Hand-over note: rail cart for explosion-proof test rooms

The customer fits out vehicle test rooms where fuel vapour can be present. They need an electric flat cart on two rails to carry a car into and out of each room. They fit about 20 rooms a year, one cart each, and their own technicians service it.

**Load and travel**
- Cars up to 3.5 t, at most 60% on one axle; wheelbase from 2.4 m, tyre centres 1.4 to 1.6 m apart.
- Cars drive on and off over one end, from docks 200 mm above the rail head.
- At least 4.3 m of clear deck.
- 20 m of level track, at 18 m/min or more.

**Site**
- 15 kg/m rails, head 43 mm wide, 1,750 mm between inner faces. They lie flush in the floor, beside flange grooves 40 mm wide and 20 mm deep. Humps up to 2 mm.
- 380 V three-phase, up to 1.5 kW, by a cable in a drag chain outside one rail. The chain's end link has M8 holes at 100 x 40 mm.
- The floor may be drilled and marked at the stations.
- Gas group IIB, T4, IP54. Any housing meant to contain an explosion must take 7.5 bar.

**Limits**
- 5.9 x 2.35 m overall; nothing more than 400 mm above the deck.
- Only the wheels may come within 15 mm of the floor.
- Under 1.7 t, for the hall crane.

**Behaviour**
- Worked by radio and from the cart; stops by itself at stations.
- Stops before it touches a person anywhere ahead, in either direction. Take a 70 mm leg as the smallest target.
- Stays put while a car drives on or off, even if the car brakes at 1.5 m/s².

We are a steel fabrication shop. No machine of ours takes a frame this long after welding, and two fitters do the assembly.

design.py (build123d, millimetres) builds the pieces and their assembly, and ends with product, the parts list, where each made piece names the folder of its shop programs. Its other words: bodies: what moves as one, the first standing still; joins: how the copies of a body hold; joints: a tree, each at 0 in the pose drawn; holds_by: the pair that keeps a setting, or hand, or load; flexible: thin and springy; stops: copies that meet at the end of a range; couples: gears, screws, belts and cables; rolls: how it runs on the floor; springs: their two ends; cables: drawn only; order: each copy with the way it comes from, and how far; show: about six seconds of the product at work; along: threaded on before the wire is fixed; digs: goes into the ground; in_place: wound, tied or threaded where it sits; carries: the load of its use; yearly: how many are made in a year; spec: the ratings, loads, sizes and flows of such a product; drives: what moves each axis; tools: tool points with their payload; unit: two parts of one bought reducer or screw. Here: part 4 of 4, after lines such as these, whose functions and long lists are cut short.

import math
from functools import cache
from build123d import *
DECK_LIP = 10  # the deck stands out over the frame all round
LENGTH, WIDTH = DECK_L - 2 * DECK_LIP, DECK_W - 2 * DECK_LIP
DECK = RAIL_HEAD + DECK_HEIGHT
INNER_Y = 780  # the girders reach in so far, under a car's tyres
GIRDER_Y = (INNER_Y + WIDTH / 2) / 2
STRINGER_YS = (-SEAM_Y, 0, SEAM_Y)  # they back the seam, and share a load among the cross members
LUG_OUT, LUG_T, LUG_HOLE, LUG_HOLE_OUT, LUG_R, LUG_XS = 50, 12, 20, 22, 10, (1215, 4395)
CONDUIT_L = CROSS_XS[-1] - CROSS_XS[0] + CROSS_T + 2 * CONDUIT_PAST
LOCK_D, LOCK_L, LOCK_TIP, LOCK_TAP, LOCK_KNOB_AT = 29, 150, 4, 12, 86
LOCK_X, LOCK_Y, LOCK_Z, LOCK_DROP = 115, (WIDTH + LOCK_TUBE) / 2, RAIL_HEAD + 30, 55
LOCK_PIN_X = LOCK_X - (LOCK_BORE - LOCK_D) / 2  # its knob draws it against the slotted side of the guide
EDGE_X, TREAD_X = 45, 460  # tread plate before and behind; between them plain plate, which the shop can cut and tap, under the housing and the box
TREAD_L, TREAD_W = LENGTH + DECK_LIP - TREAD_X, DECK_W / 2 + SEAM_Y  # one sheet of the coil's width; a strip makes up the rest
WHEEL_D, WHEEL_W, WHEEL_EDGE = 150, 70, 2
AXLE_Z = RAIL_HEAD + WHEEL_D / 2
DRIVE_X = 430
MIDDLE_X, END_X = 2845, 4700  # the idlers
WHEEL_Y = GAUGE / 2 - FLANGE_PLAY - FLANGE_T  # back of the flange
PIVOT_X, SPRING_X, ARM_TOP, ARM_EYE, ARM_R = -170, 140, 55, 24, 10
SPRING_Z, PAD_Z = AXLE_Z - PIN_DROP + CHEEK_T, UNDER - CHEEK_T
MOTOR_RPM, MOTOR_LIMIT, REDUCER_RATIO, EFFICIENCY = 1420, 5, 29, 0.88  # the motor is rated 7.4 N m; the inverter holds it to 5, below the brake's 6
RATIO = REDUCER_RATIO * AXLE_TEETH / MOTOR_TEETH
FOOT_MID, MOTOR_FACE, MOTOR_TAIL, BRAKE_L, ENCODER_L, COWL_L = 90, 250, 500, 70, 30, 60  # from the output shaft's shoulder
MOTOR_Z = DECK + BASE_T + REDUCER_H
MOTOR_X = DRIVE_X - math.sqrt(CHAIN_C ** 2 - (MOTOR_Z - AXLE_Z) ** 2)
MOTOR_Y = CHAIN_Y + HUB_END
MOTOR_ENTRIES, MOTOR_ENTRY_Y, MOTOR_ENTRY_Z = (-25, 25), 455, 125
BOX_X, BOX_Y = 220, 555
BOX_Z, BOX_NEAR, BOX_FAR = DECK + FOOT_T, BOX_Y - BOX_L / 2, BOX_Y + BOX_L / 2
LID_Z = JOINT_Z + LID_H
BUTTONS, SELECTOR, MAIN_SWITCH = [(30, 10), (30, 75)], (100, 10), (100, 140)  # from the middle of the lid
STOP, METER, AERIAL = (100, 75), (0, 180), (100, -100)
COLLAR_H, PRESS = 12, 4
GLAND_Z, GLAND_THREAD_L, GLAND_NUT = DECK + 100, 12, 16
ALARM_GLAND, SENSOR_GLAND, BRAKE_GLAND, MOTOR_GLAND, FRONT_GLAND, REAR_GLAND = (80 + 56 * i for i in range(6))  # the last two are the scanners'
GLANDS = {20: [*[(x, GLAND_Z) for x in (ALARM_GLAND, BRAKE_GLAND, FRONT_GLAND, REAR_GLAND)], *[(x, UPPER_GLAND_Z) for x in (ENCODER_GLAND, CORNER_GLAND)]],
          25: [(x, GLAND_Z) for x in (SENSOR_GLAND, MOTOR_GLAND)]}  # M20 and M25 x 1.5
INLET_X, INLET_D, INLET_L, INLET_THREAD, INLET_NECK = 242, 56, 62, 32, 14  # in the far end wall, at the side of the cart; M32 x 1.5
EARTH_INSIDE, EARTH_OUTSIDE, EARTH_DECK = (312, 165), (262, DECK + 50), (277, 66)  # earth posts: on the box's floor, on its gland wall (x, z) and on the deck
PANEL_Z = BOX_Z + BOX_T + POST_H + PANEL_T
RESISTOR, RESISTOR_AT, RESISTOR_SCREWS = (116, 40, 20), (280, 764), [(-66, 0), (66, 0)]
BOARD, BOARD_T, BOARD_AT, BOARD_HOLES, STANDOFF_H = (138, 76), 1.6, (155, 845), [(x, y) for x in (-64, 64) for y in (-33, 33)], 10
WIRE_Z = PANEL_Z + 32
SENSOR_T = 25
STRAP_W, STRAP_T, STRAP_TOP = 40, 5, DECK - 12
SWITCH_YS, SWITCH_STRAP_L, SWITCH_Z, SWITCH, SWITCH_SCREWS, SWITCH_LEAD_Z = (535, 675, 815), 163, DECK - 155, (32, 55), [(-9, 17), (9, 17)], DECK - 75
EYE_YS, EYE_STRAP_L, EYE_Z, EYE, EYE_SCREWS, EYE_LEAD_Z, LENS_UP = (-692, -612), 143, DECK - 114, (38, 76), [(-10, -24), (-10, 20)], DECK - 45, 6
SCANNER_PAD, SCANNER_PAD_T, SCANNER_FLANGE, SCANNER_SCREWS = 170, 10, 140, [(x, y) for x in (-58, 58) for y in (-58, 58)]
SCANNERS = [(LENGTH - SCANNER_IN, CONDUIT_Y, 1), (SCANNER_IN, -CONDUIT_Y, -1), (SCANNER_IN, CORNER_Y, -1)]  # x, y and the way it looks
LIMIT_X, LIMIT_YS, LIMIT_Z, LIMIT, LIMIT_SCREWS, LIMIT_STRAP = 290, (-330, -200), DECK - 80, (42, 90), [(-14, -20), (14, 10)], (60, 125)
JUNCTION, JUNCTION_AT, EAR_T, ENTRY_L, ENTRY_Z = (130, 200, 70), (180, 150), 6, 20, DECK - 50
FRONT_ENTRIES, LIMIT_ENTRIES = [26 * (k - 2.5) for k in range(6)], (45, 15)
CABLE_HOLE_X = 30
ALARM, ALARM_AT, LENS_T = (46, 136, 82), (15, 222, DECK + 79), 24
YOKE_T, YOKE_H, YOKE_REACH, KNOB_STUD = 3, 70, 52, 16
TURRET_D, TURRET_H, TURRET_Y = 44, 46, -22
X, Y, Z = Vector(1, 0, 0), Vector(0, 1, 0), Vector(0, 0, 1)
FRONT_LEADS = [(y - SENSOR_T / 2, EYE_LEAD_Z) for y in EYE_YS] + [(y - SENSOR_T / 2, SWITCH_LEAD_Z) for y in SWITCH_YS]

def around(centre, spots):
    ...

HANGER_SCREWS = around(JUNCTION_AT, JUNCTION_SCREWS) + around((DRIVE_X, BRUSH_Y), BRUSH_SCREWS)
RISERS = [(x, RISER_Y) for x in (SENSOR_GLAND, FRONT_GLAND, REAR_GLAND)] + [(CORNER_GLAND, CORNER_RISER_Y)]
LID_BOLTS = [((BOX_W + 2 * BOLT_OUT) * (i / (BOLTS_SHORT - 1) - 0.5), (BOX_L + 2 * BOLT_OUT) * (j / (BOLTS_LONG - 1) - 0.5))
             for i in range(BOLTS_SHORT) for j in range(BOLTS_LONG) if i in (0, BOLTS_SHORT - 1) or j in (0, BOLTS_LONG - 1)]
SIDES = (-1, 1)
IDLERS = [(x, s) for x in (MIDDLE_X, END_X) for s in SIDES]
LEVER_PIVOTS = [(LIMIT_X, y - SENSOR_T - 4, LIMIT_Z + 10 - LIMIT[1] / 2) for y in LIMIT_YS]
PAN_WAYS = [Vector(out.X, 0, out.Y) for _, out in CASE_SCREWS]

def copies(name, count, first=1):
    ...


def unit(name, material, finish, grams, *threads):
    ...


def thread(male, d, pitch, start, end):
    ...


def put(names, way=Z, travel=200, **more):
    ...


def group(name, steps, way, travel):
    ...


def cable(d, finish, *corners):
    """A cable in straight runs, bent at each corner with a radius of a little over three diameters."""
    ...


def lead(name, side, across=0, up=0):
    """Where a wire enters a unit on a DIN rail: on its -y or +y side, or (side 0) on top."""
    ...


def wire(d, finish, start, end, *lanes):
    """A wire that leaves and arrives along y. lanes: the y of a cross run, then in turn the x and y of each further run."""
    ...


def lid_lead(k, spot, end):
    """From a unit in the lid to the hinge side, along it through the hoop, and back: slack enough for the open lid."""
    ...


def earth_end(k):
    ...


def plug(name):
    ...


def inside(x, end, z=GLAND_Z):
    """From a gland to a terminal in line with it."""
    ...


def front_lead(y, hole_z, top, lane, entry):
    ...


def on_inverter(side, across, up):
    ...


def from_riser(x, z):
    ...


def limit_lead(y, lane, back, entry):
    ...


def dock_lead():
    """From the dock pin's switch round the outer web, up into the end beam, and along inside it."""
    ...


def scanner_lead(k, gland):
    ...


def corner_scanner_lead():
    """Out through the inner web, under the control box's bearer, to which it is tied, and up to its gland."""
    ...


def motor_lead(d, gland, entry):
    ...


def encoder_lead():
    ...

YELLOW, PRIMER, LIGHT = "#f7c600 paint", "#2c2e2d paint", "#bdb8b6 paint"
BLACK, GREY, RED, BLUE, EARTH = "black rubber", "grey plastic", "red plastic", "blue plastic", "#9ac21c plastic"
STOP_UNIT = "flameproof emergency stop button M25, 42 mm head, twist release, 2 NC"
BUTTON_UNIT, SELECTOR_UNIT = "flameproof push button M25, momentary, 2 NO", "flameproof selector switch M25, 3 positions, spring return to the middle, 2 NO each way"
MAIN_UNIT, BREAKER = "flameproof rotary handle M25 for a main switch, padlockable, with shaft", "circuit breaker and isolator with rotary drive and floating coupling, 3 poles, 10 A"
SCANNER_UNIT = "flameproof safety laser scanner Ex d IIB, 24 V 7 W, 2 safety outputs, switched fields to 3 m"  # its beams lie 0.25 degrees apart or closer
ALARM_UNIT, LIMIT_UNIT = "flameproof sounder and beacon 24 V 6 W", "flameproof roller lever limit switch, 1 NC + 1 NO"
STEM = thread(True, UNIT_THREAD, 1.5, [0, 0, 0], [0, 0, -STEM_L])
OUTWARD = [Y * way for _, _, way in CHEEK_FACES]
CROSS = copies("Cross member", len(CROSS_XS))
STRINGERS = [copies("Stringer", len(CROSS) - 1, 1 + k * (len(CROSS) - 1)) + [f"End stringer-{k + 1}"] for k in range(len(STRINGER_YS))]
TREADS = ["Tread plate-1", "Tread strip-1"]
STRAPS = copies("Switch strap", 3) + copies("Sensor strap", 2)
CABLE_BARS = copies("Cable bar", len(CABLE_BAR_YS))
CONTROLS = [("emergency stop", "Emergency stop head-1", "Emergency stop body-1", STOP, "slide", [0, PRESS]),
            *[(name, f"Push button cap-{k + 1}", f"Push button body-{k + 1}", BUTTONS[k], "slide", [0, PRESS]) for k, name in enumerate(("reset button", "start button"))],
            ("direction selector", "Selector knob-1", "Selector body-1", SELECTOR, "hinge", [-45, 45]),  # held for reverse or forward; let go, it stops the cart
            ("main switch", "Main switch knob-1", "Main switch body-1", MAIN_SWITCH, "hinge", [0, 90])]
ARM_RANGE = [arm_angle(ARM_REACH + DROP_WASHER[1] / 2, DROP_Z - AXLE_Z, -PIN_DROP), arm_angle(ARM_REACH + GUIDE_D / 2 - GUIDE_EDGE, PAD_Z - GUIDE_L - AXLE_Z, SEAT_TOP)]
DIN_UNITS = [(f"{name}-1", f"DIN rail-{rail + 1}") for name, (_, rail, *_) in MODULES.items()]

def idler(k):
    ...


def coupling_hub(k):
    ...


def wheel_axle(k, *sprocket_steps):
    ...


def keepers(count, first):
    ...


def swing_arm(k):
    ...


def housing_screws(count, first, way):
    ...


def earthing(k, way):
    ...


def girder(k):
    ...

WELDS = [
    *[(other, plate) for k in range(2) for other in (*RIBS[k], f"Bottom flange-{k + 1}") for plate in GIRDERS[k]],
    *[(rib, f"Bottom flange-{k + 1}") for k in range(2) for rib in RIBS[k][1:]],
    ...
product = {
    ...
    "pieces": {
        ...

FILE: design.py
        "Emergency stop body": unit(STOP_UNIT, "brass", "yellow plastic", 110, STEM), "Emergency stop head": unit(STOP_UNIT, "pa6", RED, 25),
        "Push button body": unit(BUTTON_UNIT, "brass", "black plastic", 110, STEM), "Push button cap": unit(BUTTON_UNIT, "pa6", "#1d3a33 plastic", 5),
        "Selector body": unit(SELECTOR_UNIT, "brass", "black plastic", 110, STEM), "Selector knob": unit(SELECTOR_UNIT, "pa6", "black plastic", 12),
        "Main switch body": unit(MAIN_UNIT, "brass", "black plastic", 110, STEM), "Main switch knob": unit(MAIN_UNIT, "stainless steel 304", "black plastic", 110),
        "Meter": unit("flameproof digital voltmeter M25, 24 V", "aluminium", "black paint", 160, STEM),
        "Aerial": unit("flameproof disc aerial M25, 433 MHz", "pa6", "#8d8a94 plastic", 90, STEM),
        "Large gland": unit("flameproof barrier gland M25 x 1.5, compound filled, cable 10 to 14", "brass", "nickel-plated", 260, thread(True, 25, 1.5, [0, 0, 0], [0, 0, -GLAND_THREAD_L])),
        "Small gland": unit("flameproof barrier gland M20 x 1.5, compound filled, cable 6 to 9", "brass", "nickel-plated", 180, thread(True, 20, 1.5, [0, 0, 0], [0, 0, -GLAND_THREAD_L])),
        "Alarm body": unit(ALARM_UNIT, "aluminium", "#4a4a4c paint", 1100, *[thread(False, 8, 1.25, [0, s * ALARM[1] / 2, 0], [0, s * (ALARM[1] / 2 - KNOB_STUD), 0]) for s in SIDES]),
        "Alarm lens": unit(ALARM_UNIT, "PC", "#cf2f24 plastic", 240), "Alarm sounder": unit(ALARM_UNIT, "stainless steel 304", "#c8c8cc paint", 40),
        "Clamp knob": unit("star knob 40, M8x16 stud, DIN 6336", "steel", "black plastic", 17, thread(True, 8, 1.25, [0, 0, 0], [0, 0, -KNOB_STUD])),
        "DIN rail": unit("DIN rail EN 60715, 35 x 7.5 x 290", "steel", "zinc steel", 95),
        "Barrier": unit("isolating switch amplifier, intrinsically safe, 8 channels, 24 V 3 W", "PC", "#2f6fc0 plastic", 380),
        "Terminal row": unit("terminal blocks 4 mm2, 22 ways with earth terminals, 32 A", "pa6", GREY, 260),
        "Power supply": unit("DIN rail power supply 380 V to 24 V 5 A 120 W", "aluminium", "aluminium", 650),
        "Safety relay": unit("programmable safety relay 24 V 5 W, 16 inputs, encoder input for speed and direction, 4 field-select outputs, monitored reset, 2 instant and 2 delayed NO", "PC", "yellow plastic", 350),
        "Contactor": unit("contactor 3 poles 9 A with mirror contact, coil 24 V 5 W", "pa6", "#3c3f44 plastic", 480),
        "Main breaker": unit(BREAKER, "pa6", "white plastic", 350), "Main breaker dog": unit(BREAKER, "pa6", "black plastic", 17), "Main breaker slider": unit(BREAKER, "zinc", "zinc", 35),
        "Controller": unit("programmable controller 24 V 8 W, 18 inputs, 12 outputs", "PC", "#4b5560 plastic", 420),
        "Radio receiver": unit("radio remote control receiver 433 MHz, 24 V 3 W, sold as a set with its paired intrinsically safe handset Ex ib IIB T4", "PC", "#e08a1e plastic", 260),  # the operator carries the handset: stop, start and hold-to-run keys
        "Inverter": unit("frequency inverter motor drive 380 V 1.5 kW 4.2 A, with brake chopper", "PC", "#33363a plastic", 1300),
        "Braking resistor": unit("aluminium-housed braking resistor 400 ohm 60 W, with thermal cut-out", "aluminium", "aluminium", 190),
        "Station switch": unit("intrinsically safe inductive proximity switch, range 20 mm", "PBT-GF30", "#17478f plastic", 110),
        "Dock pin switch": unit("intrinsically safe inductive proximity switch, flush, range 8 mm", "PBT-GF30", "#17478f plastic", 110),
        "Obstacle sensor": unit("intrinsically safe photoelectric sensor, range 0.3 to 3 m", "PBT-GF30", "#1e201e plastic", 140),
        "Limit switch": unit(LIMIT_UNIT, "aluminium", "#4a4a4c paint", 300), "Limit switch lever": unit(LIMIT_UNIT, "stainless steel 304", "steel", 50),
        "Junction box": unit("increased safety junction box with terminals and 9 glands, IP66", "aluminium", LIGHT, 1900),
        "Supply connector": unit("flameproof appliance inlet 380 V 16 A, 3P + E, potted M32 x 1.5 neck", "aluminium", LIGHT, 420, thread(True, INLET_THREAD, 1.5, [0, 0, 0], [0, 0, -INLET_NECK])),
        "Safety scanner": unit(SCANNER_UNIT, "aluminium", "#4a4a4c paint", 3300), "Scanner window": unit(SCANNER_UNIT, "PC", "black plastic", 200),
        "Earthing brush": unit("spring-loaded shaft earthing brush in its holder", "brass", "brass", 280),
        "Beam grommet": unit("rubber grommet, hole 12, wall 6", "rubber", BLACK, 1),
        "Deck grommet": unit("rubber grommet, hole 25, wall 6", "rubber", BLACK, 3),
        "Bearing lock washer": unit("spring washer DIN127 B 14", "spring steel", "zinc steel", 6), "Reducer lock washer": unit("spring washer DIN127 B 12", "spring steel", "zinc steel", 4),
        "Conduit bush": unit("push-in end bush for conduit 22 x 1.5", "rubber", BLACK, 3),
        "Earth lug": unit("crimp ring terminal M6, 4 mm2", "copper", "tin-plated", 2), "Earth lock washer": unit("serrated lock washer DIN6798 A 6.4", "spring steel", "zinc steel", 0.4),
        "Standoff": unit("male-female hexagon standoff M3 x 10 + 6", "brass", "brass", 2, thread(True, 3, 0.5, [0, 0, 0], [0, 0, -6]), thread(False, 3, 0.5, [0, 0, STANDOFF_H], [0, 0, STANDOFF_H - 7])),
        **{name: {"bought": size, "finish": "stainless"} for name, size in {"Hinge bolt": "ISO4017 M10x40", "Hinge nut": "ISO7040 M10", "Yoke screw": "ISO7380 M6x10"}.items()},
        **{name: {"bought": size, "finish": "zinc steel"} for name, size in {
            "Lid bolt": "ISO4017 M12x35 class 10.9", "Lid washer": "ISO7089 M12", "Bearing bolt": "ISO4017 M14x40", "Bearing washer": "ISO7089 M14", "Reducer bolt": "ISO4017 M12x65", "Reducer washer": "ISO7089 M12",
            "Jack screw": "ISO4017 M10x60", "Jack nut": "ISO4032 M10", "Foot bolt": "ISO4017 M10x16", "Drop stop bolt": "ISO4017 M12x25", "Coupling screw": "ISO4762 M8x30", "Scanner screw": "ISO4762 M6x12",
            "Housing screw": "ISO4762 M6x12", "Housing washer": "ISO7089 M6", "Keeper screw": "ISO4762 M8x20", "Hanger screw": "ISO4762 M6x12", "Post screw": "ISO4762 M6x12", "Earth screw": "ISO4762 M6x10", "Sensor screw": "ISO4762 M4x30",
            "Panel screw": "ISO7045 M4x8", "Chain pan screw": "ISO4762 M6x12", "Chain pan washer": "ISO7089 M6", "Dock switch screw": "ISO4762 M4x30",
            "Board screw": "ISO7045 M3x6", "Set screw": "ISO4026 M8x8", "Grub screw": "ISO4026 M8x6"}.items()},
    },
    "bodies": {
        "frame": [],  # with the lid of the control box, bolted shut; once its 24 bolts are out, it swings 100 degrees on its hinges
        "wheelset": ["Line shaft-1", "Axle sprocket-1", "Set screw-1", *copies("Wheel axle", 2), *copies("Axle key", 3), *copies("Drive wheel", 2),
                     *copies("Coupling spider", 2), *copies("Coupling hub", 4), *copies("Coupling key", 4), *copies("Coupling screw", 4),
                     *copies("Bearing unit inner ring", 4), *copies("Grub screw", 8)],
        "output": ["Reducer output-1", "Output key-1", "Motor sprocket-1", "Set screw-2"],
        **{f"swing arm {k}": [f"Arm tie-{k}", f"Spring seat-{k}", f"Idler pin-{k}", *copies("Keeper screw", 4, 4 * k - 3),
                              *[copy for name in ("Swing arm plate", "Pivot bush", "Idler bearing inner ring", "Keeper") for copy in copies(name, 2, 2 * k - 1)]] for k in (1, 2)},
        "rotor": ["Motor rotor-1"],
        **{f"idler {k}": [f"Idler wheel-{k}", f"Circlip-{k}", *copies("Idler bearing outer ring", 2, 2 * k - 1)] for k in range(1, 5)},
        **{name: [top] + ["Main breaker dog-1", "Main breaker slider-1"] * (name == "main switch") for name, top, *_ in CONTROLS},
        "dock pin": ["Dock pin-1", "Clamp knob-3"],
        **{f"limit lever {k}": [f"Limit switch lever-{k}"] for k in (1, 2)},
    },
    "joins": [
        *[[a, b, "weld"] for a, b in WELDS],
        *[[f"Idler bearing outer ring-{n}", f"Idler wheel-{(n + 1) // 2}", "press"] for n in range(1, 9)],
        *[[f"Idler bearing inner ring-{n}", f"Idler pin-{(n + 1) // 2}", "press"] for n in range(1, 9)],
        *[[f"Drive wheel-{k}", f"Wheel axle-{k}", "press"] for k in (1, 2)],
        *[[module_copy, rail, "snap"] for module_copy, rail in DIN_UNITS],
        *[[bush, "Conduit-1", "press"] for bush in copies("Conduit bush", 2)],
        *[[f"Pivot bush-{k}", f"Swing arm plate-{k}", "press"] for k in range(1, 5)],
        *[[f"Coupling hub-{k}", shaft, "clamp"] for k, shaft in enumerate(("Wheel axle-1", "Line shaft-1", "Wheel axle-2", "Line shaft-1"), 1)],
        ["Rating plate-1", "Control box lid-1", "glue"],  # no rivet may pierce the flameproof lid
    ],
    "joints": [
        {"name": "drive axle", "type": "hinge", "on": "frame", "moves": "wheelset", "at": [DRIVE_X, 0, AXLE_Z], "axis": [0, 1, 0]},
        {"name": "reducer output", "type": "hinge", "on": "frame", "moves": "output", "at": [MOTOR_X, MOTOR_Y, MOTOR_Z], "axis": [0, 1, 0]},
        {"name": "motor rotor", "type": "hinge", "on": "frame", "moves": "rotor", "at": [MOTOR_X, MOTOR_Y + MOTOR_FACE, MOTOR_Z], "axis": [0, 1, 0]},
        *[{"name": f"swing arm {k}", "type": "hinge", "on": "frame", "moves": f"swing arm {k}", "at": [MIDDLE_X + PIVOT_X, s * GIRDER_Y, AXLE_Z], "axis": [0, -1, 0], "range": ARM_RANGE,
           "holds_by": "load"} for k, s in enumerate(SIDES, 1)],  # the wheel drops 3.4 and rises 12
        *[{"name": f"idler {k}", "type": "hinge", "on": f"swing arm {k}" if x == MIDDLE_X else "frame", "moves": f"idler {k}", "at": [x, s * (WHEEL_Y + WHEEL_W / 2), AXLE_Z], "axis": [0, 1, 0]}
          for k, (x, s) in enumerate(IDLERS, 1)],
        *[{"name": name, "type": kind, "on": "frame", "moves": name, "at": [BOX_X + x, BOX_Y + y, LID_Z + COLLAR_H], "axis": [0, 0, -1], "range": span, "holds_by": [top, base]}
          for name, top, base, (x, y), kind, span in CONTROLS],  # each unit's own spring or detent holds it; the stop button's head also turns to let go
        *[{"name": f"limit lever {k}", "type": "hinge", "on": "frame", "moves": f"limit lever {k}", "at": list(pivot), "axis": [0, 1, 0], "range": [-70, 70],
           "holds_by": [f"Limit switch lever-{k}", f"Limit switch-{k}"]} for k, pivot in enumerate(LEVER_PIVOTS, 1)],
        {"name": "dock pin", "type": "slide", "on": "frame", "moves": "dock pin", "at": [LOCK_PIN_X, LOCK_Y, LOCK_Z + LOCK_KNOB_AT], "axis": [0, 0, -1], "range": [0, LOCK_DROP],
         "holds_by": ["Clamp knob-3", "Dock pin guide-1"]},
    ],
    "stops": [{"joint": f"swing arm {k}", "at": at, "between": [f"Spring seat-{k}", f"{name}-{k}"]} for k in (1, 2) for at, name in zip(ARM_RANGE, ("Drop stop washer", "Spring post"))]
             + [{"joint": "dock pin", "at": at, "between": ["Clamp knob-3", "Dock pin guide-1"]} for at in (0, LOCK_DROP)],
    "digs": ["Dock pin-1"],  # it goes 25 into its socket in the floor
    "springs": [{"copy": f"Wheel spring-{k}", "from": [f"swing arm {k}", [MIDDLE_X + SPRING_X, s * GIRDER_Y, SPRING_Z]], "to": ["frame", [MIDDLE_X + SPRING_X, s * GIRDER_Y, PAD_Z]]} for k, s in enumerate(SIDES, 1)],
    "couples": [
        {"follows": "reducer output", "drive": "drive axle", "between": ["Motor sprocket-1", "Axle sprocket-1"], "belt": "Chain-1"},
        {"follows": "motor rotor", "drive": "reducer output", "ratio": -REDUCER_RATIO, "between": ["Motor rotor-1", "Reducer output-1"], "unit": True},
    ],
    "drives": [{"joint": "drive axle", "by": ["Motor stator-1", "Motor rotor-1"], "rated": round(MOTOR_LIMIT * RATIO * EFFICIENCY), "peak": round(MOTOR_LIMIT * RATIO * EFFICIENCY),
                "speed": round(MOTOR_RPM / RATIO * 6), "brake": True}],
    "rolls": {"along": [1, 0, 0], "wheels": [["drive axle", *copies("Drive wheel", 2)], *[[f"idler {k}", f"Idler wheel-{k}"] for k in range(1, 5)]], "driven_by": "drive axle"},
    "tools": [{"on": "Tread plate-1", "at": [TREAD_X + TREAD_L / 2, 0, DECK], "payload_kg": 3500}],
    "carries": [{"on": TREADS, "newtons": 34300}],  # a car of 3.5 t
    "spec": {"size": [LENGTH + DECK_LIP + STRAP_W, WIDTH + 2 * LUG_OUT, None], "grams": 1400000,
             "volts": 380, "watts": 1500, "ip": 54, "loads": [{"in": "Control box-1", "bar": 7.5}]},

    # 380 V 3-phase, 10 A: cable in the site's drag chain, supply connector, main breaker, contactor, inverter (4.2 A), terminal row, motor (rated 2.7 A, and held below that by the inverter's limit); cable 4 x 2.5 mm2 with earth.
    # The inverter's chopper puts the energy of a stop, 290 J and 400 W at most, into the braking resistor, whose cut-out trips the inverter and with it the safety relay.
    # The main switch on the lid works the breaker; the plug beside the box is pulled before the lid is opened.
    # 24 V, 5 A (3.8 A used): power supply to controller, safety relay with the encoder, barrier, radio receiver, meter, relay board and, by the terminal row, three scanners (0.3 A each).
    # Relay board: brake coil (1.3 A), alarm (0.25 A) and the inverter's run input, each from an output of the controller, and the start latch.
    # The brake's 6 N m (2.6 kN at the treads, 3.0 with the gears' drag) is more than the motor's 5 at the inverter's limit, so the motor can't turn through it, and the encoder shows the stall. The ramp needs 4 at most.
    # The motor's thermistors come back in the brake's cable, and go on from the terminal row to the inverter, which trips on them.
    # 8 V intrinsically safe, 8 mA each, by junction box, multicore cable and the barrier's 8 channels: 3 station switches, 2 obstacle sensors, 2 limit switches and the dock pin's switch, each to its own input of the controller.
    # Limits: each one's channel also opens the inverter's enable for its own direction, so that the cart can only drive back off the cam; the dock pin's opens both until the pin is up. Nothing bridges them.
    # Hold-to-run: the selector springs back, as do the radio's keys. Both go on two channels to the safety relay, which tells the controller, and stops the cart when they are let go.
    # Stop circuit: emergency stop, radio stop and any scanner that looks ahead open the safety relay. Its instant contacts tell the controller, and make the inverter ramp down at 0.3 m/s2 (1.15 s, 0.2 m, no skid);
    # as soon as the encoder shows that the ramp isn't kept, and after 1.2 s at the latest, its delayed contacts drop the contactor and the relay board's 24 V, so that the brake closes.
    # With no ramp at all, the whole delay, 0.2 s of response and the driven wheels sliding (2.1 kN), the loaded cart stops in 0.6 m; the scanners guard 1.0 m ahead of each end, over the whole width.
    # The start latch drops with that 24 V, and feeds the controller's brake and run outputs. Reset acts on release, with the contactor's mirror contact closed; start, on lid or radio, sets the latch. Neither moves the cart.
    # Fields: each scanner's safety outputs and field-select inputs go by the terminal row to the safety relay; the 3 m warning outputs of the two middle ones go to the controller, which slows down.
    # At the equipment end both scanners' fields are taught to end short of the straps, their sensors and the dock switch's lead, and overlap beyond them. The two run on different scan codes, so that neither dazzles the other.
    # The relay alone picks the fields, by the direction asked and the encoder: only the leading end's scanners count, so the cart can back away from a dock, and 10 mm the wrong way trips it.
    # Under 0.05 m/s (stop in 0.08 m) the field is 0.25 m. The last 0.25 m to a dock are driven at that speed with a key or the selector held.
    # Earth: supply cable to terminal row and inside post; outside post by a strap to the deck; the motor by its own cable; the brush takes static to the rails. The posts' tops are scraped bare.
    "cables": [
        cable(11, "#2f6fc0 plastic", (SENSOR_GLAND, JUNCTION_AT[1] - JUNCTION[1] / 2 - ENTRY_L, ENTRY_Z), *from_riser(SENSOR_GLAND, ENTRY_Z), *inside(SENSOR_GLAND, lead("Barrier", -1, 18, GLAND_Z - WIRE_Z))),
        scanner_lead(0, REAR_GLAND), scanner_lead(1, FRONT_GLAND), corner_scanner_lead(),
        motor_lead(12, MOTOR_GLAND, MOTOR_ENTRIES[1]), motor_lead(7, BRAKE_GLAND, MOTOR_ENTRIES[0]), encoder_lead(),
        cable(6, BLACK, (ALARM_AT[0], ALARM_AT[1] + TURRET_Y - TURRET_D / 2 - 14, ALARM_AT[2] + (ALARM[2] + TURRET_H) / 2), (ALARM_AT[0], 49, ALARM_AT[2] + (ALARM[2] + TURRET_H) / 2), (ALARM_GLAND, 49, GLAND_Z),
              (ALARM_GLAND, 170, GLAND_Z), (66, 260, GLAND_Z), (66, 915, WIRE_Z), (plug("alarm")[0], 915, plug("alarm")[2]), plug("alarm")),
        *[front_lead(y, z, EYE_Z + EYE[1] / 2 + 8, lane, entry) for (y, z), lane, entry in zip(FRONT_LEADS[:2], (34, 26), FRONT_ENTRIES[:2])],
        *[front_lead(y, z, SWITCH_Z + SWITCH[1] / 2 + 8, lane, entry) for (y, z), lane, entry in zip(FRONT_LEADS[2:], (46, 38, CABLE_HOLE_X), FRONT_ENTRIES[4:1:-1])], dock_lead(),
        *[limit_lead(y - SENSOR_T / 2, lane, back, entry) for y, lane, back, entry in zip(LIMIT_YS, (347, 337), (-5, -20), LIMIT_ENTRIES)],
        wire(8, BLACK, (INLET_X + 4, BOX_FAR - INLET_NECK, GLAND_Z), lead("Main breaker", 1, 0, GLAND_Z - WIRE_Z), 767),
        cable(4, EARTH, (INLET_X - 6, BOX_FAR - INLET_NECK, GLAND_Z + 6), (INLET_X - 6, 620, GLAND_Z + 6), (227, 560, GLAND_Z + 6), (227, 330, WIRE_Z + 8), lead("Terminal row", 1, -51, 8)),
        wire(8, BLACK, lead("Main breaker", -1), lead("Contactor", 1, 8), 530),
        wire(5, BLACK, lead("Main breaker", -1, -15, 35), lead("Power supply", 1, 15, 35), 600),
        wire(8, BLACK, lead("Contactor", -1, 0, 30), on_inverter(-1, 18, 30), 370, 372, 778),
        wire(8, BLACK, on_inverter(-1, -28, -4), lead("Terminal row", 1, -3, -4), 778, 219, 322),
        wire(4, RED, lead("Power supply", 1, -15), lead("Controller", -1, -10), 560),
        wire(4, RED, lead("Power supply", -1, 15), lead("Safety relay", -1, -12), 375),
        cable(4, RED, lead("Power supply", -1, -15, 20), lead("Barrier", 1, -13, 20)),
        wire(4, RED, lead("Safety relay", 1, 15, 42), lead("Contactor", 1, -12, 42), 520),
        wire(4, RED, lead("Safety relay", 1, -15, -10), plug("supply"), 575, 76, 765),
        cable(4, GREY, lead("Safety relay", 1, 0, 5), lead("Controller", -1, 30, 5)),
        wire(4, GREY, lead("Safety relay", 1, 5, 55), on_inverter(-1, -10, 55), 625, 245, 785),
        wire(6, BLACK, lead("Terminal row", 1, -76, 4), lead("Safety relay", -1, -20, 12), 345),
        wire(5, GREY, lead("Terminal row", 1, 5, -18), lead("Controller", -1, 40, -18), 612),
        wire(4, RED, lead("Power supply", -1, 0, -18), lead("Terminal row", 1, -28, -18), 356),
        cable(4, BLACK, *[(RESISTOR_AT[0] + 52, RESISTOR_AT[1] + 6, z) for z in (PANEL_Z + RESISTOR[2], WIRE_Z + 8)], on_inverter(-1, 32, 8)),
        wire(5, BLUE, lead("Barrier", 1, 20, 24), lead("Controller", -1, 20, 18), 360, 210, 560),
        wire(4, BLUE, lead("Barrier", 1, 5, 48), on_inverter(-1, 5, 48), 385, 216, 755),
        wire(6, GREY, lead("Controller", 1, -35), plug("inputs"), 765),
        wire(5, GREY, lead("Controller", -1, 50, -12), lead("Radio receiver", 1, 20, -12), 590),
        wire(4, GREY, lead("Controller", 1, 40, 6), on_inverter(-1, -15, 6), 790),
        wire(4, GREY, plug("run"), on_inverter(1, 0, 0), 956),
        wire(5, RED, plug("brake"), lead("Terminal row", 1, -68, -16), 935, 68, 332),
        wire(4, GREY, lead("Radio receiver", 1, -20, 12), lead("Safety relay", 1, 12, 12), 548),
        wire(4, GREY, lead("Radio receiver", 1, 10, -20), plug("start"), 515, 362, 964),
        cable(4, EARTH, lead("Terminal row", -1, -31, -14), (247, EARTH_INSIDE[1], WIRE_Z - 14), (272, *earth_end(0)[1:]), earth_end(0)),
        cable(4, EARTH, earth_end(1), (225, *earth_end(1)[1:]), (225, *earth_end(2)[1:]), earth_end(2)),
        *[lid_lead(k, spot, end) for k, (spot, end) in enumerate([
            (STOP, lead("Safety relay", 0, 10, -15)), (SELECTOR, lead("Safety relay", 0, 18, 5)), (AERIAL, lead("Radio receiver", 0, -20, -15)), (METER, lead("Power supply", 0)),
            (BUTTONS[0], lead("Safety relay", 0, 0, 15)), *zip(around(BUTTONS[1], [(0, -4), (0, 4)]), (lead("Controller", 0, 5), plug("start")))])],
    ],
    # The flame path and its bolts are greased; other screws outside the control box that have no lock washer or lock nut go in with thread lock.
    "order": [
        *girder(0), put(CROSS, Y, 100), *[put(row, Y, INNER_Y - y + 70) for row, y in zip(STRINGERS, STRINGER_YS)], *girder(1), put("Conduit-1", X, CONDUIT_L + 100), put(copies("Bearer", 3)),
        put("End beam rear-1", X, 100), put("End beam front-1", -X, 100), put(CABLE_BARS), put(copies("Scanner pad", len(SCANNERS))),
        put(STRAPS, -X, 60), put(copies("Lug", 4)), put(["Dock pin guide-1", "Dock switch pad-1"], Y, 60), put("Tow bracket-1", Y, 60),
        *group("equipment deck", [put("Equipment plate-1"), put(copies("Limit switch strap", 2) + copies("Chain case side", 2), -Z), put(["Motor base-1", "Boss-1"]), put("Jack block-1")], Z, 200),
        *[put(plate) for plate in (*TREADS, "Tread edge-1")],
        put(copies("Beam grommet", 5), -X, 30), put(copies("Beam grommet", 2, 6), -Y, 15), put("Beam grommet-8", -Z, 30), put(copies("Deck grommet", len(RISERS)), -Z, 30), put("Deck grommet-5", -Y, 15),
        put("Conduit bush-1", -X, 20), put("Conduit bush-2", X, 20),
        put(["Junction box-1", "Earthing brush-1"], -Z), put(copies("Hanger screw", len(HANGER_SCREWS)), -Z, 30),
        *[put([f"Safety scanner-{k}", f"Scanner window-{k}"], -Z) for k in (1, 2, 3)], put(copies("Scanner screw", len(SCANNERS) * len(SCANNER_SCREWS)), -Z, 30),
        put("Dock pin-1", -Z, 170), put("Clamp knob-3", -X, 20), put("Dock pin switch-1", Y, 30), put(copies("Dock switch screw", 2), Y, 35),
        put(copies("Station switch", 3) + copies("Obstacle sensor", 2), -Y, 30), put(copies("Sensor screw", 10), -Y, 35),
        *[put([f"Limit switch-{k}", f"Limit switch lever-{k}"], -Z) for k in (1, 2)], put(copies("Sensor screw", 4, 11), -Y, 35),
        *group("wheelset", [put("Line shaft-1"), *coupling_hub(2), *coupling_hub(4), put("Coupling spider-1", -Y, 30), put("Coupling spider-2", Y, 30),
                            *wheel_axle(1, put("Axle key-3", Z, 20), put("Axle sprocket-1", Y, 240), put("Set screw-1", X, 30)), *wheel_axle(2)], -Z, 170),
        put(copies("Bearing shim", 4), -Z, 100),  # chosen to fill the gaps; the grub screws and the couplings' screws are tightened once the units are bolted fast
        *[put(copies(name, 2, 2 * k + 1), way, 42) for k, way in enumerate(OUTWARD) for name in ("Bearing washer", "Bearing lock washer", "Bearing bolt")],
        put(copies("Wheel spring", 2), -Z), *swing_arm(1), *swing_arm(2), *idler(3), *idler(4), *keepers(8, 5),
        put(copies("Drop stop washer", 2), -Z, 30), put(copies("Drop stop bolt", 2), -Z, 30),
        *group("gearmotor", [{"put": ["Reducer housing-1", "Reducer output-1", "Motor stator-1", "Motor rotor-1", "Motor brake-1", "Motor encoder-1", "Motor cowl-1"]},
                             put("Output key-1", Z, 20), put("Motor sprocket-1", -Y, 70), put("Set screw-2", X, 30)], Z, 200),
        put(copies("Reducer washer", 4), Z, 20), put(copies("Reducer lock washer", 4), Z, 20), put(copies("Nut bar", 2), -Z), put(copies("Reducer bolt", 4), Z, 70),
        {"put": ["Chain-1"], "in_place": "wound"},  # laid round the sprockets and closed by a connecting link, which is drawn as a plain one
        put("Chain pan-1", -Z), *[put(copies(name, 2, 2 * k + 1), way, 15) for k, way in enumerate(PAN_WAYS) for name in ("Chain pan washer", "Chain pan screw")],
        *[step for k in (1, 2) for step in group(f"jack {k}", [put(f"Jack screw-{k}"), put(f"Jack nut-{k}", -X, 60)], X, 60)],
        put("Chain guard-1", Z, 250), *housing_screws(2, 5, Z),
        *group("control box", [
            put("Control box-1"), put(copies("Large gland", 2) + copies("Small gland", len(GLANDS[20])), -Y, 30), put("Supply connector-1", Y, 30), put("Alarm yoke-1", -X, 60), put(copies("Yoke screw", 2), -X, 20),
            *group("panel", [put("Mounting plate-1"), put(copies("DIN rail", 3), Z, 20), put(["Inverter-1", "Braking resistor-1"], Z, 20), put(copies("Panel screw", 12), Z, 20),
                             put([u for u, _ in DIN_UNITS] + ["Main breaker dog-1", "Main breaker slider-1"], Z, 20),
                             put(copies("Standoff", 4), Z, 20), put("Relay board-1", Z, 20), put(copies("Board screw", 4), Z, 20)], Z, 200),
            put(copies("Post screw", 6), Z, 20), *earthing(1, Z), *earthing(2, -Y),
            put(["Alarm body-1", "Alarm lens-1", "Alarm sounder-1"], -X, 80), put("Clamp knob-1", -Y, 20), put("Clamp knob-2", Y, 20)], Z, 400),
        put(copies("Foot bolt", 4), -Z, 30), *earthing(3, Z),
        *group("box lid", [
            put(["Control box lid-1", "Handle-1"]), put("Rating plate-1", Z, 20), put(["Meter-1", "Aerial-1"], Z, 60), put(["Emergency stop body-1", "Emergency stop head-1"], Z, 60),
            *[put([f"Push button body-{k}", f"Push button cap-{k}"], Z, 60) for k in (1, 2)], *[put([f"{name} body-1", f"{name} knob-1"], Z, 120) for name in ("Selector", "Main switch")]], Z, 100),
        put(copies("Hinge bolt", 2), -Y, 45), put(copies("Hinge nut", 2), Y, 20), *[put(copies(name, len(LID_BOLTS)), Z, 40) for name in ("Lid washer", "Lid bolt")],
        # The cables are made off in their glands before the housing goes on over them.
        *group("housing", [put("Housing side-1"), put("Housing front-1", -X, 50), put("Housing cable side-1", Y, 100), put("Housing back-1", X, 50), put("Housing tab-1", Y, 30),
                           put(copies("Boss", 2, 2), X, 30), put("Boss-4", Y, 30)], Z, 400),
        *housing_screws(4, 1, Z),
        put("Housing lid-1", Z, 60), *housing_screws(2, 7, X), *housing_screws(1, 9, Y),
    ],
    "show": [{"move": {"main switch": 90, "start button": PRESS}, "seconds": 0.3}, {"move": {"direction selector": 45, "start button": 0}, "seconds": 0.2}, {"move": {"drive axle": 720}, "seconds": 2.8},
             {"move": {"direction selector": 0, "dock pin": LOCK_DROP}, "seconds": 0.4}, {"move": {"dock pin": 0}, "seconds": 0.3}, {"move": {"direction selector": -45}, "seconds": 0.2},
             {"move": {"drive axle": 0}, "seconds": 2.8}, {"move": {"direction selector": 0}, "seconds": 0.2}],
}
